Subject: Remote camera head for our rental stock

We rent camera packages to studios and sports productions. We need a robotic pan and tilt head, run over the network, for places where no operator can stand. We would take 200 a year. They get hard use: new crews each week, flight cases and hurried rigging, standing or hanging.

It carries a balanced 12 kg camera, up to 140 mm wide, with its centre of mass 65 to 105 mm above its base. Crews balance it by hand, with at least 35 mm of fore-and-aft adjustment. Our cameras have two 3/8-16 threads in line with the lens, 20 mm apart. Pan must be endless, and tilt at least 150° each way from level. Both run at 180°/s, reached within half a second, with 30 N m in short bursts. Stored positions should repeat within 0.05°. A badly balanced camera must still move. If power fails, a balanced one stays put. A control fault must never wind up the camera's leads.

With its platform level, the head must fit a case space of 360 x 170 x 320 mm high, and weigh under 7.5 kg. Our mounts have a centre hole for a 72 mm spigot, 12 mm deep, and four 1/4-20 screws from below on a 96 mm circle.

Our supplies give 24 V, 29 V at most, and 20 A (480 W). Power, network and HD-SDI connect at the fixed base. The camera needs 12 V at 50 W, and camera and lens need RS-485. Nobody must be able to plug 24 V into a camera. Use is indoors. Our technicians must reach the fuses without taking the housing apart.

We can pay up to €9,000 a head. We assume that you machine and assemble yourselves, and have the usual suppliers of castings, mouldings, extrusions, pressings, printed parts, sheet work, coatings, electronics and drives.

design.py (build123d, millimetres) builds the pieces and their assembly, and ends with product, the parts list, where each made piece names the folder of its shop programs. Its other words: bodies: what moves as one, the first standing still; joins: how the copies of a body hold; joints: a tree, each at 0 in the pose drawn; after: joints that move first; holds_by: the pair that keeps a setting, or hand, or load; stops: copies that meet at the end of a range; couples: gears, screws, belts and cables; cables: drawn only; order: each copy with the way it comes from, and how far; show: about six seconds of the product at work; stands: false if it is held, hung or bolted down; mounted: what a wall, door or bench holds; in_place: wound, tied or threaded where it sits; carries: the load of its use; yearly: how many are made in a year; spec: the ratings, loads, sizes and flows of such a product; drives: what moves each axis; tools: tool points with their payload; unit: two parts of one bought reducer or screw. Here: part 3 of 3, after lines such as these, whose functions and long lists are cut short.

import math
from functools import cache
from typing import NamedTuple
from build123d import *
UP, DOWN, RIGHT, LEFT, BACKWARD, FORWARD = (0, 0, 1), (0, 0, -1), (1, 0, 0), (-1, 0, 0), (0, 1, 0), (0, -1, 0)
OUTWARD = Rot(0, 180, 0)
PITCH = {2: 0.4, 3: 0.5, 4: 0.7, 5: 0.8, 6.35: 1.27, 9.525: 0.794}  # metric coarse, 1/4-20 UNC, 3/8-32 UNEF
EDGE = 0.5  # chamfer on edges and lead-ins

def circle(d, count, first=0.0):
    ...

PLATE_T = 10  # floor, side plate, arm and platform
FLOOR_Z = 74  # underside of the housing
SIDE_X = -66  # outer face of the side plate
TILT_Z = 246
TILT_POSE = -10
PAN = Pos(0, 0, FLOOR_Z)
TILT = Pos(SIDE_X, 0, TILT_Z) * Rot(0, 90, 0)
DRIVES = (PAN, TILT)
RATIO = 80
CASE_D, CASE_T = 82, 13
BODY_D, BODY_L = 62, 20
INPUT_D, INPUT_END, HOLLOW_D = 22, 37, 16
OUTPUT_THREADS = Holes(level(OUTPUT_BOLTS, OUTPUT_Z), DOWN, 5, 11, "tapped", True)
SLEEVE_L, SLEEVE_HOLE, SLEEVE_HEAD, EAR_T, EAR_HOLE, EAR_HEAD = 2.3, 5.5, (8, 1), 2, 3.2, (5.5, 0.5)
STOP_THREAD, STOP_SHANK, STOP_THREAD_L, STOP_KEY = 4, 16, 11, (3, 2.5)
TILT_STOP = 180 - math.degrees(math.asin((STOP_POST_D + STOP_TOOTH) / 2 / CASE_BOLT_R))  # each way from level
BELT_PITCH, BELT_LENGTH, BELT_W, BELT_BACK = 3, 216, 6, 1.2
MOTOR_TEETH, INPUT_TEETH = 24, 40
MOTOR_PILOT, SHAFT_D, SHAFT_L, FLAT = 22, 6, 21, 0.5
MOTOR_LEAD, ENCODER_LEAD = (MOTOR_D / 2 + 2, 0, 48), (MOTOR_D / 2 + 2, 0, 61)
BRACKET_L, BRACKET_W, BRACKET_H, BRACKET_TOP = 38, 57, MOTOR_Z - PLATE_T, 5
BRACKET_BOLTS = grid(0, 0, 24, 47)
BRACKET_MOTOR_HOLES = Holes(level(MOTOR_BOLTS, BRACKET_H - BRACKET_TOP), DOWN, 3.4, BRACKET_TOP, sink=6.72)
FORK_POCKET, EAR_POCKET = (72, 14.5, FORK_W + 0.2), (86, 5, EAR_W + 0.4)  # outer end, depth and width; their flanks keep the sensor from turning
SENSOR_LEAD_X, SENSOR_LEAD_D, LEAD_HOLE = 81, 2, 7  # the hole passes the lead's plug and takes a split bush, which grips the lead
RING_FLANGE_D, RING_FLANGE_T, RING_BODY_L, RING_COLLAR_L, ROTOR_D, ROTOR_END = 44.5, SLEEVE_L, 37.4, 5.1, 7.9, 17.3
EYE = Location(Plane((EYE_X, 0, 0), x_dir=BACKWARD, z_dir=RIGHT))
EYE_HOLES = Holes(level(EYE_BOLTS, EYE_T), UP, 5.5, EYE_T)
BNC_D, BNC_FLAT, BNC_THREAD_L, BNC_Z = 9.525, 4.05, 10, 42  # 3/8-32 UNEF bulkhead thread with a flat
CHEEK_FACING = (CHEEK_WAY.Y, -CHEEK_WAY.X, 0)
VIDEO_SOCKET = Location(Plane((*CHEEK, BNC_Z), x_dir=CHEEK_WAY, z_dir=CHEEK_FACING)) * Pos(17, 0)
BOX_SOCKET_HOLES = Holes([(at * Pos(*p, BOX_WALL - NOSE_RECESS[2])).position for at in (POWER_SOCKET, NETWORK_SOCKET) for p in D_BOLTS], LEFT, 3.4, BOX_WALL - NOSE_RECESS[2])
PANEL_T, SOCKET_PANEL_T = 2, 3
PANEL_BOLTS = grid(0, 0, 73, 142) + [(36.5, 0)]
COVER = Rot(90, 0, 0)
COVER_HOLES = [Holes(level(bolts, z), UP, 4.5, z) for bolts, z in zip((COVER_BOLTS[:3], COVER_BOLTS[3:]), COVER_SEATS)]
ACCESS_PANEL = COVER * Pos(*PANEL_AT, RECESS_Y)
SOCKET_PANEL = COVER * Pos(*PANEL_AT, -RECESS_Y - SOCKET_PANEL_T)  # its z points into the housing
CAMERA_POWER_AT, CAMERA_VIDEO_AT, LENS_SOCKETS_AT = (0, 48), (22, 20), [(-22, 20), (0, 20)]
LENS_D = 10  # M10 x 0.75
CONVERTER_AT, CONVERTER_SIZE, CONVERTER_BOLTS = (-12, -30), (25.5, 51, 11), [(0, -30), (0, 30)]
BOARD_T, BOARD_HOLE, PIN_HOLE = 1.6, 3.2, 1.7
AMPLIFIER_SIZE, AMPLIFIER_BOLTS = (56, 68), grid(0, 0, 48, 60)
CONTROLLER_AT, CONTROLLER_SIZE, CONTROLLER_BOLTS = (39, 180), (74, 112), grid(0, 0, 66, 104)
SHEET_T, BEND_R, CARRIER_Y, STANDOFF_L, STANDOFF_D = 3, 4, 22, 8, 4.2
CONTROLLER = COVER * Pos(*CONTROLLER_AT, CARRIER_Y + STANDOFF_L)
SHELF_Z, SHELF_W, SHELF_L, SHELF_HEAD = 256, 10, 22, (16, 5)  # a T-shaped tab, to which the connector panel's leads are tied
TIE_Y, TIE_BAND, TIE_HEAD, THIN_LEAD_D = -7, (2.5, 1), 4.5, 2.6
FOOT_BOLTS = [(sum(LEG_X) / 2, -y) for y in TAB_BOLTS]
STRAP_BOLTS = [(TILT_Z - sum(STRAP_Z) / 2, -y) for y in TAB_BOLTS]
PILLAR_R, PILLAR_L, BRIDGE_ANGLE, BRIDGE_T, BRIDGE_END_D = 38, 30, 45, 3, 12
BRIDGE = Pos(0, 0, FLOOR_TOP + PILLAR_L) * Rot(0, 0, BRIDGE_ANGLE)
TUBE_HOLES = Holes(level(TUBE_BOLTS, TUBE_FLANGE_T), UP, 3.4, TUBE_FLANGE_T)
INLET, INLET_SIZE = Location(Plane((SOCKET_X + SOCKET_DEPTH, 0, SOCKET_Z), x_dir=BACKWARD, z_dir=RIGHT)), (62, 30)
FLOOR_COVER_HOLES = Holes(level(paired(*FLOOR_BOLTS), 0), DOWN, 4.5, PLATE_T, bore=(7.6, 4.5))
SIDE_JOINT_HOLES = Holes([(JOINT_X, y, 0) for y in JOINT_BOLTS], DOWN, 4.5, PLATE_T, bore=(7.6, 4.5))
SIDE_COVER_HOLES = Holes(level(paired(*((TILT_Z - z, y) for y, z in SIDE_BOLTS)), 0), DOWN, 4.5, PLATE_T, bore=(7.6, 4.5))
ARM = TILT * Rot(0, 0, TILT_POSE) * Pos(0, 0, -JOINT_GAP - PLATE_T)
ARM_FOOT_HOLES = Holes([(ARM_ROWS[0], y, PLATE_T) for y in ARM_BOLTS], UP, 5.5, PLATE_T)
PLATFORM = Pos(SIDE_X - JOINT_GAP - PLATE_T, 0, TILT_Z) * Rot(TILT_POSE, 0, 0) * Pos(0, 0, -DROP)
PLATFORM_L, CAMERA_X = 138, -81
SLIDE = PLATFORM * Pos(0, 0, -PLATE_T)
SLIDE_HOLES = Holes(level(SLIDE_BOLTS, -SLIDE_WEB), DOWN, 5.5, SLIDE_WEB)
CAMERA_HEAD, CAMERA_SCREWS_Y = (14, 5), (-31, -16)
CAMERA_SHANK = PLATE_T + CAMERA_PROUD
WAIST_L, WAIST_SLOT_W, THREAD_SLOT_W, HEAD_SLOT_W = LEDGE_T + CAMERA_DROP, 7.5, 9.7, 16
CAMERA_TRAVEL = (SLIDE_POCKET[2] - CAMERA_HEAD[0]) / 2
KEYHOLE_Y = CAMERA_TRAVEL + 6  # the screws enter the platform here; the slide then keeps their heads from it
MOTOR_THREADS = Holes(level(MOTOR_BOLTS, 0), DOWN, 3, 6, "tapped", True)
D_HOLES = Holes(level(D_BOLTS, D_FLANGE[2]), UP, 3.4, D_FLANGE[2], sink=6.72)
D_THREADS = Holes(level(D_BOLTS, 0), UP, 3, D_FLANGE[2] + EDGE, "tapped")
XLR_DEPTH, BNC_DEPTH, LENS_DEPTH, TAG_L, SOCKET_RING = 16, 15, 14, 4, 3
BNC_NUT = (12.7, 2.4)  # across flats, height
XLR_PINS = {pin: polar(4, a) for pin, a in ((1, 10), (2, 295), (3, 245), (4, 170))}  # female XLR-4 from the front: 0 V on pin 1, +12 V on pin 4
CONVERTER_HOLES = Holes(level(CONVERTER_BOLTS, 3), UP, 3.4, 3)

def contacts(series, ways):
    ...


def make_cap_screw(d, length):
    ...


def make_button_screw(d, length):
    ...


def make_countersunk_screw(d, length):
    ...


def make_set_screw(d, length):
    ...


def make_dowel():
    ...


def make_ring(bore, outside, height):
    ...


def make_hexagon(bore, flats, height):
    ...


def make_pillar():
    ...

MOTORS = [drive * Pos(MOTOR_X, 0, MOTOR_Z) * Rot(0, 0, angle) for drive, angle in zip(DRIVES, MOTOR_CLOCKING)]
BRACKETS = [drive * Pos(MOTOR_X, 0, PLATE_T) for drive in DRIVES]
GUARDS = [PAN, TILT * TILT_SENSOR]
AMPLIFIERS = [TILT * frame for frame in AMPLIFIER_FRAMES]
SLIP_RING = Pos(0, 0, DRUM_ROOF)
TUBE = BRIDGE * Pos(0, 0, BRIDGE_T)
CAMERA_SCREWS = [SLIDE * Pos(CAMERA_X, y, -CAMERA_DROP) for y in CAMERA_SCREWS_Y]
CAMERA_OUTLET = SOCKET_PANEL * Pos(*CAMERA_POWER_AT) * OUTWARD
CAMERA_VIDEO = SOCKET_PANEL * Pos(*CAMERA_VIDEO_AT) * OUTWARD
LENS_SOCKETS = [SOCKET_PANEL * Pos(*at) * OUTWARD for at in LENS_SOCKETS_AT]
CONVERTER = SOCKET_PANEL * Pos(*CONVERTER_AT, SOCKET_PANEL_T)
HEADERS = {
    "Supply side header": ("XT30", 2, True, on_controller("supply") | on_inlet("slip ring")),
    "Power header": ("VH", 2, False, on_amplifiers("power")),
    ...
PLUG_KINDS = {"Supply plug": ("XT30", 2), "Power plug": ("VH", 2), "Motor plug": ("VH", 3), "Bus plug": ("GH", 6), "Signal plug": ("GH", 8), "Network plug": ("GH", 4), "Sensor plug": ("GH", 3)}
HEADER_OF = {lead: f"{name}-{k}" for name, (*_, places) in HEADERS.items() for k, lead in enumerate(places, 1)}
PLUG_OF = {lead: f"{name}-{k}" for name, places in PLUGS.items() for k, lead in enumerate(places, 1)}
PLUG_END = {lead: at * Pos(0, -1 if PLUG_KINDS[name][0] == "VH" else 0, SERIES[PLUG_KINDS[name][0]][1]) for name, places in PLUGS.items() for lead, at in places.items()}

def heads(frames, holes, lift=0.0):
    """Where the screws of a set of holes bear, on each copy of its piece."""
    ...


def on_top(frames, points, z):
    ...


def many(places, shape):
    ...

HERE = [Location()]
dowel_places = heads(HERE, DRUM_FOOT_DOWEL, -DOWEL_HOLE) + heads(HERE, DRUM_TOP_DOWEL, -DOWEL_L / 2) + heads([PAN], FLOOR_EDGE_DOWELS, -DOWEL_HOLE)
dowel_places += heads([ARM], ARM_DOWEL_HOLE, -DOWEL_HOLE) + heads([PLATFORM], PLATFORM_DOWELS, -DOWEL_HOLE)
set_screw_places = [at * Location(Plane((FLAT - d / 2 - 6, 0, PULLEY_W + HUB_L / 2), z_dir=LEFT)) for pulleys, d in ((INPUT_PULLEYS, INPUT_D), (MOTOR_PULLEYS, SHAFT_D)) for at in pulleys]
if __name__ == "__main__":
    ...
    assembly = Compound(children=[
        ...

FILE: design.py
        *many(heads(BRACKETS, BRACKET_MOTOR_HOLES), make_countersunk_screw(3, 10)),  # Motor screw
        *many(on_top(BRACKETS, BRACKET_BOLTS, BRACKET_H), make_ring(4.3, 9, 0.8)),  # Bracket washer
        *many(on_top(BRACKETS, BRACKET_BOLTS, BRACKET_H + 0.8), make_cap_screw(4, 35)),  # Bracket screw
        *many(set_screw_places, make_set_screw(3, 6)),  # Set screw
        *many(on_top([BRIDGE], circle(2 * PILLAR_R, 2), -PILLAR_L), make_pillar()),  # Pillar
        *many(on_top([BRIDGE], circle(2 * PILLAR_R, 2), BRIDGE_T), make_button_screw(4, 8)),  # Bridge screw
        *many(heads([TUBE], TUBE_HOLES), make_button_screw(3, 6)),  # Tube screw
        *many(on_top([PAN], FOOT_BOLTS, PLATE_T + SHEET_T) + on_top([TILT], STRAP_BOLTS, PLATE_T + SHEET_T), make_button_screw(4, 8)),  # Carrier screw
        *many(on_top([CONTROLLER], CONTROLLER_BOLTS, -STANDOFF_L), make_ring(3, STANDOFF_D, STANDOFF_L)),  # Standoff
        *many(on_top([CONTROLLER], CONTROLLER_BOLTS, BOARD_T) + on_top(AMPLIFIERS, AMPLIFIER_BOLTS, BOARD_T), make_button_screw(3, 6)),  # Board screw
        *many(heads([CONVERTER], CONVERTER_HOLES), make_button_screw(3, 6)),  # Converter screw
        *many(heads(HERE, BOX_SOCKET_HOLES), make_button_screw(3, 6)),  # Inlet screw
        *many(heads([CAMERA_OUTLET], D_HOLES), make_countersunk_screw(3, 6)),  # Socket screw
        *many(on_top([SOCKET_PANEL], LENS_SOCKETS_AT, SOCKET_PANEL_T), make_hexagon(LENS_D, 16, 5)),  # Socket nut
        SOCKET_PANEL * Pos(*CAMERA_VIDEO_AT, SOCKET_PANEL_T) * make_hexagon(BNC_D, *BNC_NUT),  # Video nut-1
        *many(heads([TILT], SIDE_JOINT_HOLES), make_cap_screw(4, 16)),  # Frame screw
        *many(heads([TILT], SIDE_COVER_HOLES) + heads([PAN], FLOOR_COVER_HOLES), make_cap_screw(4, 12)),  # Cover edge screw
        *many(heads([COVER], COVER_HOLES[0]), make_cap_screw(4, 35)),  # Cover screw
        *many(heads([COVER], COVER_HOLES[1]), make_cap_screw(4, 50)),  # Long cover screw
        *many(on_top([ACCESS_PANEL], PANEL_BOLTS, PANEL_T), make_button_screw(3, 6)),  # Panel screw
        *many([at * OUTWARD for at in on_top([SOCKET_PANEL], PANEL_BOLTS, 0)], make_button_screw(3, 8)),  # Rear panel screw
        *many(heads([ARM], ARM_FOOT_HOLES), make_button_screw(5, 20)),  # Platform screw
        *many(heads([SLIDE], SLIDE_HOLES), make_button_screw(5, 12)),  # Slide screw
        *many(heads([EYE], EYE_HOLES), make_button_screw(5, 12)),  # Eye screw
        *many(dowel_places, make_dowel()),  # Dowel
    ])


# ================================================================ Harness

def outlet(frame, at, facing):
    return frame * Location(Plane(at, z_dir=facing))


def lead(body, d, colour, start, out, corners, back, end):
    """A cable that runs straight out of its start, round corners of 3.3 d, and straight back into its end."""
    points = [start.position, (start * Pos(0, 0, out)).position, *map(Vector, corners), (end * Pos(0, 0, back)).position, end.position]
    ways = [(b - a).normalized() for a, b in zip(points, points[1:])]
    through = [(points[0], ways[0])]
    for corner, before, after in zip(points[1:], ways, ways[1:]):
        half, radius = math.radians(before.get_angle(after)) / 2, 3.3 * d
        if half > 0.02:
            reach = radius * math.tan(half)
            bend = [(corner - before * reach, before), (corner + (after - before).normalized() * (radius / math.cos(half) - radius), (before + after).normalized()), (corner + after * reach, after)]
            through += [step for step in (bend if half > 0.3 else bend[::2]) if (step[0] - through[-1][0]).length > 1 and (step[0] - points[-1]).length > 1]
    through.append((points[-1], ways[-1]))
    return {"d": d, "finish": f"{colour} rubber", "through": [[body, [round(v, 2) for v in at], [round(v, 4) for v in heading]] for at, heading in through]}


def over_shelf(aside, end, d=THIN_LEAD_D):
    """The corners before and behind the tie on the carrier's shelf."""
    return [(CONTROLLER_AT[0] + aside, y, SHELF_Z + d / 2) for y in (-CARRIER_Y - SHEET_T - 2, end)]


SUPPLY_D = 2.6  # a pole's ten leads from the slip ring, in one sleeve
POLE = {pole: Pos(*at) for pole, at in zip(("minus", "plus"), contacts("XT30", 2))}
ROTOR_LEADS = {"plus": (-2.2, 0.8), "minus": (-1, -2), "network": (2, -0.8), "video": (0.6, 2.4)}
STATOR_LEADS = {"network": (3, -5.5), "minus": (3, -2.5), "plus": (3, 2.5), "video": (0, 5.5)}

ENDS = PLUG_END | {
    **{f"{plug} {pole}": PLUG_END[plug] * at for plug in ("inlet slip ring", "controller supply") for pole, at in POLE.items()},
    **{f"stator {name}": outlet(SLIP_RING, (*at, -RING_BODY_L), DOWN) for name, at in STATOR_LEADS.items()},
    **{f"rotor {name}": outlet(SLIP_RING, (*at, ROTOR_END), UP) for name, at in ROTOR_LEADS.items()},
    **{f"{axis} motor": outlet(motor, MOTOR_LEAD, RIGHT) for axis, motor in zip(("pan", "tilt"), MOTORS)},
    **{f"{axis} encoder": outlet(motor, ENCODER_LEAD, RIGHT) for axis, motor in zip(("pan", "tilt"), MOTORS)},
    **{f"{axis} sensor": outlet(guard, (SENSOR_LEAD_X, 0, EAR_T - EAR_POCKET[1]), UP) for axis, guard in zip(("pan", "tilt"), GUARDS)},
    **{f"outlet {pole}": outlet(CAMERA_OUTLET, (*XLR_PINS[pin], -XLR_DEPTH - TAG_L), DOWN) for pole, pin in (("plus", 4), ("minus", 1))},
    "base video": outlet(VIDEO_SOCKET, (0, 0, -BNC_DEPTH), DOWN),
    "camera video": outlet(CAMERA_VIDEO, (0, 0, -BNC_DEPTH), DOWN),
    "lens socket": outlet(LENS_SOCKETS[0], (0, 0, -LENS_DEPTH), DOWN),
    "serial socket": outlet(LENS_SOCKETS[1], (0, 0, -LENS_DEPTH), DOWN),
    **{f"converter {name}": outlet(CONVERTER, (x, CONVERTER_SIZE[1] / 2, 8), BACKWARD) for name, x in (("input", -8), ("plus", 6), ("minus", 9))},
}
# Body, diameter, colour, start, straight length, corners, straight length, end
ROUTES = [
    ("base", THIN_LEAD_D, "blue", "inlet network", 8.6, [(-50, -5.5, 21), (-14.2, -5.5, 22.5), (-14.2, -5.5, 3.5)], 8.6, "stator network"),
    ("base", 2, "dark grey", "base video", 4, [(-50, 20, 37), (-54, 5.5, 31), (-15, 5.5, 26), (-15, 5.5, 4)], 8, "stator video"),
    ("base", SUPPLY_D, "red", "inlet slip ring plus", 8.6, [(-14.2, 2.5, 22.5), (-14.2, 2.5, 3.5)], 8.6, "stator plus"),
    ("base", SUPPLY_D, "black", "inlet slip ring minus", 8.6, [(-14.2, -2.5, 22.5), (-14.2, -2.5, 3.5)], 8.6, "stator minus"),
    ("housing", 4, "black", "tilt motor", 8, [(-9, -17, 139)], 5, "tilt amplifier motor"),
    ("housing", 4, "black", "pan motor", 17, [(41, 33, 144)], 2, "pan amplifier motor"),
    ("housing", SUPPLY_D, "red", "rotor plus", 50.5, [(-5, -6, 123)], 13, "controller supply plus"),
    ("housing", SUPPLY_D, "black", "rotor minus", 23.5, [(-1, -4, 123)], 14, "controller supply minus"),
    ("housing", THIN_LEAD_D, "blue", "rotor network", 52.5, [(-5, -10, 143)], 12, "controller network"),
    ("housing", 2, "dark grey", "rotor video", 52.5, [(3, 24, 136), (12, 26, 200), (55, 23, 215), (77, 15, 214)], 13, "camera video"),
    ("housing", 3.6, "red", "controller tilt power", 6, [(-15, -38, 154)], 7, "tilt amplifier power"),
    ("housing", 3.6, "red", "controller pan power", 8, [(-19, -17, 144), (-22, -10, 140)], 9, "pan amplifier power"),
    ("housing", 3, "grey", "tilt encoder", 11, [], 22, "tilt amplifier encoder"),
    ("housing", 3, "grey", "pan encoder", 10, [(15, 34, 166)], 1, "pan amplifier encoder"),
    ("housing", 2.6, "grey", "controller tilt bus", 4, [], 4, "tilt amplifier bus"),
    ("housing", 2.6, "grey", "controller pan bus", 5, [(-20, -16, 170), (-24, -11, 165)], 5, "pan amplifier bus"),
    ("housing", SENSOR_LEAD_D, "grey", "pan sensor", 17, [(81, -30, 104)], 4, "controller pan home"),
    ("housing", SENSOR_LEAD_D, "grey", "tilt sensor", 15, [(-19, -43, 207)], 2, "controller tilt home"),
    ("housing", 3, "red", "controller camera power", 16.5, [*over_shelf(-3, 15, 3), (-8, 15, 252), (2, 34, 217), (31, 27, 203)], 15, "converter input"),
    ("housing", 2, "red", "converter plus", 2, [(41, 21, 211)], 5, "outlet plus"),
    ("housing", 2, "black", "converter minus", 6, [(33, 26, 210)], 11, "outlet minus"),
    ("housing", THIN_LEAD_D, "grey", "controller lens", 19.1, [*over_shelf(0, 26), (50, 10, 226), (24, -15, 229), (20, 14, 208)], 13, "lens socket"),
    ("housing", THIN_LEAD_D, "grey", "controller serial", 19.1, [*over_shelf(3, 12), (72, 6, 250), (66, -8, 200), (41, 4, 192)], 18, "serial socket"),
]
CABLES = [lead(body, d, colour, ENDS[start], out, corners, back, ENDS[end]) for body, d, colour, start, out, corners, back, end in ROUTES]


# ================================================================ Product

def copies(name, first, last=None):
    """Copies first to last of a piece, or its first so many."""
    return [f"{name}-{k}" for k in (range(first, last + 1) if last else range(1, first + 1))]


def share(name, count, k):
    """The copies that belong to drive k (1 pan, 2 tilt)."""
    return copies(name, (k - 1) * count + 1, k * count)


def way(frame, direction=UP):
    return [round(v, 5) for v in (frame * Pos(*direction)).position - frame.position]


def spot(frame, *at):
    return [round(v, 3) for v in (frame * Pos(*at)).position]


def put(names, direction=None, travel=30):
    step = {"put": [names] if isinstance(names, str) else names}
    return step | ({"from": list(direction), "travel": travel} if direction else {})


def group(name, *steps):
    return {"group": name, "steps": list(steps)}


def made(name, material, finish, **more):
    return {name: {"folder": name.lower().replace(" ", "_"), "material": material, "finish": finish, **more}}


def unit(name, grams, finish, material, **more):
    return {"bought": name, "grams": grams, "finish": finish, "material": material, **more}


def connector(series, ways, what):
    name, rating, grams, colour, _ = CONNECTORS[series]
    return unit(f"{name} {what}, {ways} ways, {rating}", ways * grams, f"{colour} plastic", "PA6")


def threads(holes):
    return [{"male": False, "d": holes.d, "pitch": PITCH[holes.d], "from": list(m), "to": list(Vector(m) - Vector(holes.facing) * holes.depth)} for m in holes.mouths]


def thread(male, d, pitch, start, end):
    return {"male": male, "d": d, "pitch": pitch, "from": list(start), "to": list(end)}


def board_steps(board, prefix, *more):
    leads = [lead for lead in HEADER_OF if lead.startswith(prefix)]
    return group(prefix, put(board), put([HEADER_OF[lead] for lead in leads], way({"controller": CONTROLLER, "inlet": INLET}.get(prefix, TILT)), 15), *more)


def plug_steps(prefix, but=()):
    return [put(PLUG_OF[lead], way(at), 14) for lead, at in PLUG_END.items() if lead.startswith(prefix) and lead not in but]


def camera_screw_step(k):
    """Up through the keyhole, and along the slot."""
    moves = (0, KEYHOLE_Y - CAMERA_SCREWS_Y[k - 1], 0), (0, 0, -CAMERA_SHANK)
    return {"put": [f"Camera screw-{k}"], "path": [way(SLIDE, move) for move in moves]}


CASE_SCREWS = [copies("Reducer screw", 8), [*copies("Reducer screw", 9, 15), "Stop post-1"]]


def drive_steps(k):
    """Reducer, pulleys, motor, belt, guard and home sensor go onto their plate."""
    drive, axis = DRIVES[k - 1], ("pan", "tilt")[k - 1]
    inward, outward = way(drive), way(drive, DOWN)
    return [
        put([f"Reducer case-{k}", f"Reducer output-{k}", f"Wave generator-{k}"], outward, 50),
        put(CASE_SCREWS[k - 1], outward),
        put(f"Input pulley-{k}", inward),
        put(f"Set screw-{k}", way(drive, LEFT), 10),
        group(f"{axis} motor",
              put(f"Motor bracket-{k}"),
              put([f"Motor stator-{k}", f"Motor rotor-{k}", f"Motor encoder-{k}"], inward),
              put(share("Motor screw", 4, k), outward),
              put(f"Motor pulley-{k}", outward),
              put(f"Set screw-{k + 2}", way(drive, RIGHT), 20)),
        put(f"@{axis} motor", inward, 40),
        {"put": [f"Belt-{k}"], "in_place": "wound"},  # the endless belt is looped over both pulleys as the motor goes down, and drawn tight in the bracket's slots
        put(share("Bracket washer", 4, k), inward, 70),
        put(share("Bracket screw", 4, k), inward, 100),
        put(f"Belt guard-{k}", inward, 80),
        put(copies("Screw sleeve", 2 + 2 * k, 3 + 2 * k), inward),
        put(share("Guard screw", 2, k), inward),
        group(f"{axis} sensor", put(f"Sensor housing-{k}"), put(f"Home sensor-{k}", inward, 20), put(f"Sensor sleeve-{k}", inward, 15), put(f"Sensor screw-{k}", inward, 15)),
        put(f"@{axis} sensor", outward),
        put(share("Housing screw", 2, k), outward),
        put(f"Lead bush-{k}", inward, 15),
    ]


ALLOY, SHEET_ALLOY, CAST_ALLOY, STOP_STEEL = "aluminium 6061-T6", "aluminium 5052-H32", "aluminium A356", "alloy steel 42CrMo4"
ANODISED, SATIN = "#1b1b1e anodised", "#2b2b2e paint"
REDUCER = "hollow-shaft strain wave reducer, size 17, 80:1, 22 N m rated, 43 peak, with crossed roller output bearing 60 N m"
MOTOR = "brushless servo motor 24 V 90 W, 0.22 N m at 4000 rpm, 5 A rated, 8 A peak, with 4096-line encoder"
RING = "capsule slip ring 22 mm with drive pin, 26 ways of 2 A: 2 x 20 A on ten ways each, 100 Mbit Ethernet and HD-SDI"
BLACK_SCREWS = {"Reducer screw": "ISO4762 M4x16", "Output screw": "ISO4762 M5x12", "Flange screw": "ISO4762 M5x20", "Drum screw": "ISO7380 M5x12", "Box screw": "ISO4762 M4x12",
                "Lid screw": "ISO10642 M3x12", "Vane screw": "ISO10642 M3x16", "Housing screw": "ISO4762 M3x20", "Motor screw": "ISO10642 M3x10", "Bracket screw": "ISO4762 M4x35",
                "Set screw": "ISO4026 M3x6", "Socket screw": "ISO10642 M3x6", "Frame screw": "ISO4762 M4x16", "Cover edge screw": "ISO4762 M4x12", "Cover screw": "ISO4762 M4x35", "Long cover screw": "ISO4762 M4x50",
                "Platform screw": "ISO7380 M5x20", "Slide screw": "ISO7380 M5x12", "Inlet screw": "ISO7380 M3x6", "Eye screw": "ISO7380 M5x12"}
BRIGHT_SCREWS = {"Sensor screw": "ISO4762 M2x6", "Bracket washer": "ISO7089 M4", "Bridge screw": "ISO7380 M4x8", "Tube screw": "ISO7380 M3x6", "Carrier screw": "ISO7380 M4x8",
                 "Standoff": "STANDOFF M3x8", "Board screw": "ISO7380 M3x6", "Converter screw": "ISO7380 M3x6", "Socket nut": "ISO4035 M10x0.75", "Panel screw": "ISO7380 M3x6",
                 "Rear panel screw": "ISO7380 M3x8", "Slip ring screw": "ISO7380 M3x8", "Guard screw": "ISO7380 M3x8", "Dowel": "ISO2338 4x10"}
# Connector series: trade name, rating, grams a way, colour, and how the plug holds.
CONNECTORS = {"XT30": ("XT30", "15 A rated, 30 A peak", 0.6, "yellow", "press"), "VH": ("JST VH latching", "10 A", 0.4, "white", "snap"), "GH": ("JST GH latching", "1 A", 0.04, "white", "snap")}
IN_HOUSING = [lead for lead in HEADER_OF if not lead.startswith("inlet")]
PANEL_LEADS = ("controller camera power", "controller lens", "controller serial")
BOARD_OF = {"inlet": "Inlet board-1", "controller": "Controller-1", "pan": "Servo amplifier-1", "tilt": "Servo amplifier-2"}
FRONT_SCREW_RANGE = [-CAMERA_TRAVEL - CAMERA_SCREWS_Y[0], CAMERA_TRAVEL - CAMERA_HEAD[0] - CAMERA_SCREWS_Y[0]]
REAR_SCREW_RANGE = [CAMERA_SCREWS_Y[0] + CAMERA_HEAD[0] - CAMERA_SCREWS_Y[1], CAMERA_TRAVEL - CAMERA_SCREWS_Y[1]]
TILT_RANGE = [-TILT_STOP - TILT_POSE, TILT_STOP - TILT_POSE]
RATED, PEAK, SPEED = 19, 30, 180  # 0.22 N m x 40/24 x 80 x 0.65 at 5 A; the same at 8 A; at 4000 rpm

product = {
    "name": "Robotic pan and tilt camera head",
    "yearly": 200,
    "pieces": {
        **{k: v for name in ("Base flange", "Base drum", "Connector box", "Box lid", "Home vane", "Sensor housing", "Floor plate", "Side plate", "Tilt arm", "Platform", "Platform slide")
           for k, v in made(name, ALLOY, ANODISED).items()},
        **made("Front cover", CAST_ALLOY, SATIN),
        **made("Rear cover", CAST_ALLOY, SATIN),
        **made("Access panel", SHEET_ALLOY, ANODISED),
        **made("Connector panel", SHEET_ALLOY, ANODISED),
        **made("Motor bracket", ALLOY, "aluminium"),
        **made("Board carrier", SHEET_ALLOY, "aluminium"),
        **made("Tube bridge", SHEET_ALLOY, "aluminium"),
        **made("Guide tube", "acetal (POM)", "white plastic"),
        **made("Camera screw", "stainless steel 303", "stainless steel"),
        **made("Controller", "FR4", "green plastic"),
        **made("Servo amplifier", "FR4", "green plastic"),
        **made("Inlet board", "FR4", "green plastic"),
        **made("Belt guard", "PA12", "dark grey plastic"),
        **made("Stop post", STOP_STEEL, "blackened steel", threads=[thread(True, STOP_THREAD, PITCH[STOP_THREAD], (0, 0, -STOP_SHANK), (0, 0, STOP_THREAD_L - STOP_SHANK))]),
        **made("Stop dog", STOP_STEEL, "blackened steel"),
        **made("Stop buffer", "rubber NBR", "black rubber"),
        **made("Safety eye", "stainless steel 304", "stainless steel"),
        "Reducer case": unit(REDUCER, 350, "zinc steel", "steel"),
        "Reducer output": unit(REDUCER, 220, "steel", "steel", threads=threads(OUTPUT_THREADS)),
        "Wave generator": unit(REDUCER, 100, "steel", "steel"),
        "Motor stator": unit(MOTOR, 250, "black paint", "steel", threads=threads(MOTOR_THREADS)),
        "Motor rotor": unit(MOTOR, 90, "steel", "steel"),
        "Motor encoder": unit(MOTOR, 20, "dark grey plastic", "PBT-GF30"),
        "Input pulley": unit(f"timing pulley HTD 3M, {INPUT_TEETH} teeth, bore {INPUT_D}", 26, "aluminium", "aluminium", threads=[thread(False, 3, 0.5, (-16.5, 0, 13), (-INPUT_D / 2, 0, 13))]),
        "Motor pulley": unit(f"timing pulley HTD 3M, {MOTOR_TEETH} teeth, bore {SHAFT_D}", 12, "aluminium", "aluminium", threads=[thread(False, 3, 0.5, (-8.5, 0, 13), (-SHAFT_D / 2, 0, 13))]),
        "Belt": unit(f"timing belt HTD {BELT_LENGTH}-3M-{BELT_W}", 3, "black rubber", "rubber"),
        "Home sensor": unit("slotted optical switch 5 V 15 mA, 4.5 mm gap, with lead", 4, "black plastic", "PC"),
        "Lead bush": unit("split rubber grommet with barbs, 7 mm hole, 2 mm bore", 0.5, "black rubber", "rubber"),
        "Slip ring stator": unit(RING, 42, "black plastic", "PC"),
        "Slip ring rotor": unit(RING, 13, "brass", "brass"),
        "Power inlet": unit("twist-lock DC power socket, 2 poles, D size, vertical board type, 50 V 30 A", 14, "black plastic", "PA6", threads=threads(D_THREADS)),
        "Network socket": unit("RJ45 panel socket, D size, vertical board type, 24 mm deep", 26, "black paint", "zinc", threads=threads(D_THREADS)),
        "Fuse holder": unit("side entry board holder for a mini blade fuse, 30 A", 3, "black plastic", "PA6"),
        "Fuse": unit("mini blade fuse 20 A, 32 V", 1, "yellow plastic", "PA6"),
        "Camera outlet": unit("XLR 4-pin female panel socket, D size, 50 V 10 A", 28, "black paint", "zinc"),
        "Video socket": unit("BNC bulkhead socket, 75 ohm, MCX at the back", 11, "nickel", "brass", threads=[thread(True, BNC_D, PITCH[BNC_D], (0, 0, 0), (0, 0, -BNC_THREAD_L))]),
        "Video nut": unit("BNC panel nut, 3/8-32 UNEF", 1.5, "nickel", "brass", threads=[thread(False, BNC_D, PITCH[BNC_D], (0, 0, 0), (0, 0, BNC_NUT[1]))]),
        "Lens socket": unit("push-pull panel socket, 6 pins", 9, "nickel", "brass", threads=[thread(True, LENS_D, 0.75, (0, 0, 0), (0, 0, -9))]),
        "Converter": unit("DC converter module, 24 V to 12 V 60 W, with leads", 55, "black paint", "aluminium"),
        "Thermal pad": unit("self-adhesive acrylic thermal gap pad 38 x 14 x 1.2", 1.2, "#7fa3c8 plastic", "rubber"),
        "Screw sleeve": unit("headed compression limiter for M3, 5.4 x 2.3", 0.6, "stainless steel", "stainless steel"),
        "Sensor sleeve": unit("headed compression limiter for M2, 3.1 x 2", 0.15, "stainless steel", "stainless steel"),
        "Cable tie": unit("cable tie 2.5 x 100", 0.2, "black plastic", "PA6"),
        "Pillar": unit("hexagon spacer M4 x 30, male and female", 9, "nickel", "brass", threads=[thread(True, 4, 0.7, (0, 0, 0), (0, 0, -8)), thread(False, 4, 0.7, (0, 0, PILLAR_L), (0, 0, PILLAR_L - 10))]),
        **{name: connector(series, ways, f"{'side' if side else 'top'} entry header") for name, (series, ways, side, _) in HEADERS.items()},
        **{name: connector(series, ways, "plug") for name, (series, ways) in PLUG_KINDS.items()},
        **{name: {"bought": size, "finish": "blackened steel"} for name, size in BLACK_SCREWS.items()},
        **{name: {"bought": size, "finish": "stainless steel"} for name, size in BRIGHT_SCREWS.items()},
    },
    "bodies": {
        "base": ["Base flange-1"],
        "housing": [
            "Floor plate-1", "Side plate-1", "Front cover-1", "Rear cover-1", "Access panel-1", "Connector panel-1", "Board carrier-1", "Tube bridge-1", "Guide tube-1", "Controller-1",
            "Slip ring rotor-1", "Video socket-2", "Video nut-1", "Camera outlet-1", "Converter-1", "Stop post-1", "Cable tie-1", *copies("Screw sleeve", 4, 7), *copies("Dowel", 3, 4),
            *(copy for name, count in {
                "Sensor housing": 2, "Home sensor": 2, "Lead bush": 2, "Motor bracket": 2, "Servo amplifier": 2, "Reducer case": 2, "Motor stator": 2, "Motor encoder": 2, "Belt": 2, "Lens socket": 2,
                "Thermal pad": 2, "Reducer screw": 15, "Housing screw": 4, "Sensor screw": 2, "Motor screw": 8, "Bracket washer": 8, "Bracket screw": 8, "Pillar": 2, "Bridge screw": 2,
                "Tube screw": 2, "Carrier screw": 4, "Standoff": 4, "Board screw": 12, "Converter screw": 2, "Socket nut": 2, "Frame screw": 6, "Cover edge screw": 10, "Cover screw": 3, "Long cover screw": 3,
                "Panel screw": 5, "Rear panel screw": 5, "Socket screw": 2, "Belt guard": 2, "Guard screw": 4, "Sensor sleeve": 2}.items() for copy in copies(name, count)),
            *(HEADER_OF[lead] for lead in IN_HOUSING), *(PLUG_OF[lead] for lead in IN_HOUSING)],
        "arm": ["Tilt arm-1", "Platform-1", "Platform slide-1", "Reducer output-2", "Home vane-2", *share("Vane screw", 2, 2), *copies("Output screw", 6),
                "Stop dog-1", *copies("Stop buffer", 2), *copies("Platform screw", 4), *copies("Slide screw", 6), *copies("Dowel", 5, 7)],
        "pan input": ["Wave generator-1", "Input pulley-1", "Set screw-1"],
        "tilt input": ["Wave generator-2", "Input pulley-2", "Set screw-2"],
        "pan rotor": ["Motor rotor-1", "Motor pulley-1", "Set screw-3"],
        "tilt rotor": ["Motor rotor-2", "Motor pulley-2", "Set screw-4"],
        "front screw": ["Camera screw-1"],
        "rear screw": ["Camera screw-2"],
    },
    "joins": [
        *([f"Dowel-{k}", piece, "press"] for k, piece in enumerate(["Base drum-1"] * 2 + ["Floor plate-1"] * 2 + ["Tilt arm-1"] + ["Platform-1"] * 2, 1)),
        *([standoff, "Board carrier-1", "press"] for standoff in copies("Standoff", 4)),
        *([header, BOARD_OF[lead.split()[0]], "solder"] for lead, header in HEADER_OF.items()),
        *([PLUG_OF[lead], HEADER_OF[lead], CONNECTORS[series][-1]] for series, *_, places in HEADERS.values() for lead in places),
        *([pad, "Side plate-1", "glue"] for pad in copies("Thermal pad", 2)),
        *([socket, "Inlet board-1", "solder"] for socket in ("Power inlet-1", "Network socket-1", "Fuse holder-1")),
        ["Fuse-1", "Fuse holder-1", "press"],
        *([buffer, "Tilt arm-1", "glue"] for buffer in copies("Stop buffer", 2)),
        ["Cable tie-1", "Board carrier-1", "tie"],
        ["Lead bush-1", "Floor plate-1", "press"],
        ["Lead bush-2", "Side plate-1", "press"],
    ],
    "joints": [
        {"name": "pan", "type": "hinge", "on": "base", "moves": "housing", "at": [0, 0, FLOOR_Z - CASE_T / 2], "axis": UP},
        {"name": "tilt", "type": "hinge", "on": "housing", "moves": "arm", "at": [SIDE_X - CASE_T / 2, 0, TILT_Z], "axis": RIGHT, "range": TILT_RANGE},
        *({"name": f"{axis} input", "type": "hinge", "on": "housing", "moves": f"{axis} input", "at": spot(drive, 0, 0, BODY_L - 2), "axis": way(drive)} for axis, drive in zip(("pan", "tilt"), DRIVES)),
        *({"name": f"{axis} rotor", "type": "hinge", "on": "housing", "moves": f"{axis} rotor", "at": spot(motor, 0, 0, 4), "axis": way(motor)} for axis, motor in zip(("pan", "tilt"), MOTORS)),
        # The camera screws hang loose and are pushed along by hand; they also rise and turn, and tight in a camera they clamp it to the platform
        {"name": "front screw", "type": "slide", "on": "arm", "moves": "front screw", "at": spot(CAMERA_SCREWS[0], 0, 0, WAIST_L), "axis": way(SLIDE, BACKWARD),
         "range": FRONT_SCREW_RANGE, "after": {"rear screw": REAR_SCREW_RANGE[1]}, "holds_by": "hand"},
        {"name": "rear screw", "type": "slide", "on": "arm", "moves": "rear screw", "at": spot(CAMERA_SCREWS[1], 0, 0, WAIST_L), "axis": way(SLIDE, BACKWARD),
         "range": REAR_SCREW_RANGE, "holds_by": "hand"},
    ],
    "stops": [
        *({"joint": "tilt", "at": end, "between": ["Stop dog-1", "Stop post-1"]} for end in TILT_RANGE),
        {"joint": "front screw", "at": FRONT_SCREW_RANGE[0], "between": ["Camera screw-1", "Platform slide-1"]},
        {"joint": "front screw", "at": FRONT_SCREW_RANGE[1], "between": ["Camera screw-1", "Camera screw-2"]},
        {"joint": "rear screw", "at": REAR_SCREW_RANGE[0], "between": ["Camera screw-2", "Camera screw-1"]},
        {"joint": "rear screw", "at": REAR_SCREW_RANGE[1], "between": ["Camera screw-2", "Platform slide-1"]},
    ],
    "couples": [
        {"follows": "pan input", "drive": "pan", "ratio": RATIO, "between": ["Wave generator-1", "Reducer output-1"], "unit": True},
        {"follows": "tilt input", "drive": "tilt", "ratio": -RATIO, "between": ["Wave generator-2", "Reducer output-2"], "unit": True},
        {"follows": "pan rotor", "drive": "pan input", "between": ["Motor pulley-1", "Input pulley-1"], "belt": "Belt-1"},
        {"follows": "tilt rotor", "drive": "tilt input", "between": ["Motor pulley-2", "Input pulley-2"], "belt": "Belt-2"},
    ],
    "drives": [{"joint": axis, "by": [f"Motor stator-{k}", f"Motor rotor-{k}"], "rated": RATED, "peak": PEAK, "speed": SPEED, "brake": False} for k, axis in enumerate(("pan", "tilt"), 1)],
    "tools": [{"on": "Platform-1", "at": spot(PLATFORM, CAMERA_X, 0, 0), "payload_kg": 12}],
    "carries": [{"on": ["Platform-1"], "newtons": 120}],
    # Rail 24 V, 20 A (13.6 A with both axes at their rating and the camera on, 19.6 A at their peak): outside supply (with the emergency switch in its line), power inlet (30 A),
    # plug-in 20 A fuse and surge clamp on the inlet board, slip ring (ten ways of 2 A a pole), controller; its plugs are XT30 (15 A rated, 30 A peak). The supply may give up to 29 V.
    # The controller's brake chopper cuts in 2 V over the supply, which the processor measures at rest, and at 31 V at the latest. A limiter holds its mean power to 6.5 W; its fuse is watched.
    # Drive rails 24 V: from the controller's cut-off switches and 10 A fuses to each servo amplifier (VH, 10 A), which feeds its motor's three phases, 5 A rated and 8 A peak (VH, 10 A).
    # Rails 12 V, 5 V (1 A each) and 3.3 V: regulators on the controller. Each amplifier's bus lead carries CAN, enable and an uncut 24 V, 1 A for its own 5 V and 3.3 V; its gate rail, 12 V, comes from the drive rail.
    # Encoders: 5 V, A, B, index and three commutation tracks, to their amplifier. Home sensors: 5 V and one input each, to the controller. There are no holding brakes or fans.
    # Camera rail 12 V, 5 A: converter, fed through its own fuse on the controller, to the camera outlet.
    # Network: socket, inlet board, slip ring, controller. Video: camera's socket, slip ring, base's socket. Lens and serial sockets: the controller's two RS-485 ports.
    # The four leads to the connector panel have service loops, so that it comes 80 out with all of them plugged in. The controller's three are tied to the carrier's shelf,
    # and both belt drives are guarded. A lead's cores are drawn as one cable
    "cables": CABLES,
    # The belts are tensioned with the board carrier off, which lifts away with the controller on four screws.
    # Thread locker cracks plastics, and none goes near them: the screws of drum, slip ring, sensors, guards and sockets have a nylon patch.
    # On their sleeves, M3 screws take 1 N m and M2 screws 0.3. Other screws that the user doesn't turn, the stop post and the video sockets get medium thread locker.
    # The slip ring goes in with its plugs on. The guide tube is threaded over its leads from above, and turned until its fork drops over the rotor's pin and its flange lies flat.
    "order": [
        put("Floor plate-1"),
        put(copies("Dowel", 3, 4), LEFT, 10),
        *drive_steps(1),
        group("drum", put("Base drum-1"), put("Dowel-1", DOWN, 10), put("Dowel-2", UP, 10), put("Connector box-1", LEFT), put(copies("Box screw", 2), LEFT, 14),
              put("Home vane-1", UP), put(share("Vane screw", 2, 1), UP), put("Video socket-1", CHEEK_FACING),
              put("Safety eye-1", RIGHT), put(copies("Eye screw", 2), RIGHT),
              board_steps("Inlet board-1", "inlet", put("Fuse holder-1", RIGHT, 15), put(["Power inlet-1", "Network socket-1"], LEFT, 10), put("Fuse-1", DOWN, 15)),
              {"put": ["@inlet"], "path": [[SOCKET_RING + EDGE, 0, 0], [0, 0, -45]]}, put(copies("Inlet screw", 4), LEFT)),
        put("@drum", DOWN),
        put(copies("Drum screw", 6), DOWN, 50),
        put(["Slip ring stator-1", "Slip ring rotor-1"], DOWN, 55),
        put(copies("Screw sleeve", 3), DOWN, 40),
        put(copies("Slip ring screw", 3), DOWN, 45),
        *plug_steps("inlet"),
        put(copies("Pillar", 2), UP),
        put("Tube bridge-1", UP),
        put(copies("Bridge screw", 2), UP),
        put("Guide tube-1", UP, 70),
        put(copies("Tube screw", 2), UP),
        group("side", put("Side plate-1"), *drive_steps(2), put(copies("Thermal pad", 2), RIGHT),
              board_steps("Servo amplifier-1", "pan amplifier"), put("@pan amplifier", RIGHT),
              board_steps("Servo amplifier-2", "tilt amplifier"), put("@tilt amplifier", RIGHT), put(copies("Board screw", 5, 12), RIGHT)),
        put("@side", LEFT, 120),
        put(copies("Frame screw", 6), LEFT),
        *plug_steps("pan amplifier"),
        *plug_steps("tilt amplifier"),
        group("carrier", put("Board carrier-1"), put(copies("Standoff", 4), BACKWARD, 12)),
        put("@carrier", FORWARD, 60),
        put(copies("Carrier screw", 2), UP, 12),
        put(copies("Carrier screw", 3, 4), RIGHT, 12),
        board_steps("Controller-1", "controller"),
        put("@controller", FORWARD),
        put(copies("Board screw", 4), FORWARD),
        *plug_steps("controller", but=PANEL_LEADS),
        put("Base flange-1", DOWN),
        put(copies("Flange screw", 6), DOWN),
        put("Box lid-1", DOWN),
        put(copies("Lid screw", 4), DOWN),
        put("Rear cover-1", BACKWARD, 80),
        put(copies("Cover edge screw", 6)[1::2], LEFT),
        put(copies("Cover edge screw", 7, 10)[1::2], DOWN, 13),
        group("panel", put("Connector panel-1"), put(["Camera outlet-1", "Video socket-2", *copies("Lens socket", 2)], BACKWARD), put(copies("Socket screw", 2), BACKWARD),
              put([*copies("Socket nut", 2), "Video nut-1"], FORWARD), put("Converter-1", FORWARD), put(copies("Converter screw", 2), FORWARD)),
        put("@panel", BACKWARD, 50),
        put(copies("Rear panel screw", 5), BACKWARD),
        *plug_steps(PANEL_LEADS),
        {"put": ["Cable tie-1"], "in_place": "tied"},
        put("Front cover-1", FORWARD, 80),
        put(copies("Cover screw", 3) + copies("Long cover screw", 3), FORWARD, 70),
        put(copies("Cover edge screw", 6)[::2], LEFT),
        put(copies("Cover edge screw", 7, 10)[::2], DOWN, 13),
        put("Access panel-1", FORWARD),
        put(copies("Panel screw", 5), FORWARD),
        group("platform", put("Platform-1"), put(copies("Dowel", 6, 7), RIGHT, 10), *map(camera_screw_step, (1, 2)), put("Platform slide-1", way(SLIDE, DOWN)), put(copies("Slide screw", 6), way(SLIDE, DOWN))),
        group("arm", put("Tilt arm-1"), put("Dowel-5", RIGHT, 10), put("Home vane-2", RIGHT), put(share("Vane screw", 2, 2), RIGHT),
              put(copies("Stop buffer", 2), RIGHT), put("Stop dog-1", RIGHT), put("@platform", LEFT), put(copies("Platform screw", 4), RIGHT)),
        put("@arm", LEFT),
        put(copies("Output screw", 6), LEFT),
    ],
    "show": [
        {"move": {"tilt": -TILT_POSE}, "seconds": 0.4},
        {"move": {"pan": -45, "tilt": -30}, "seconds": 1},
        {"move": {"pan": 110, "tilt": 100}, "seconds": 1.8},
        {"move": {"pan": 250, "tilt": -80}, "seconds": 2},
        {"move": {"pan": 360, "tilt": 0}, "seconds": 1.3},
    ],
    "stands": False,
    "mounted": ["Base flange-1"],
    "spec": {"grams": 6000, "volts": 24, "watts": 480, "mates": [["Base flange-1", "PCD 96"], ["Base flange-1", "1/4-20"]],
             "loads": [{"joint": axis, "newton_metres": PEAK} for axis in ("pan", "tilt")]},
}
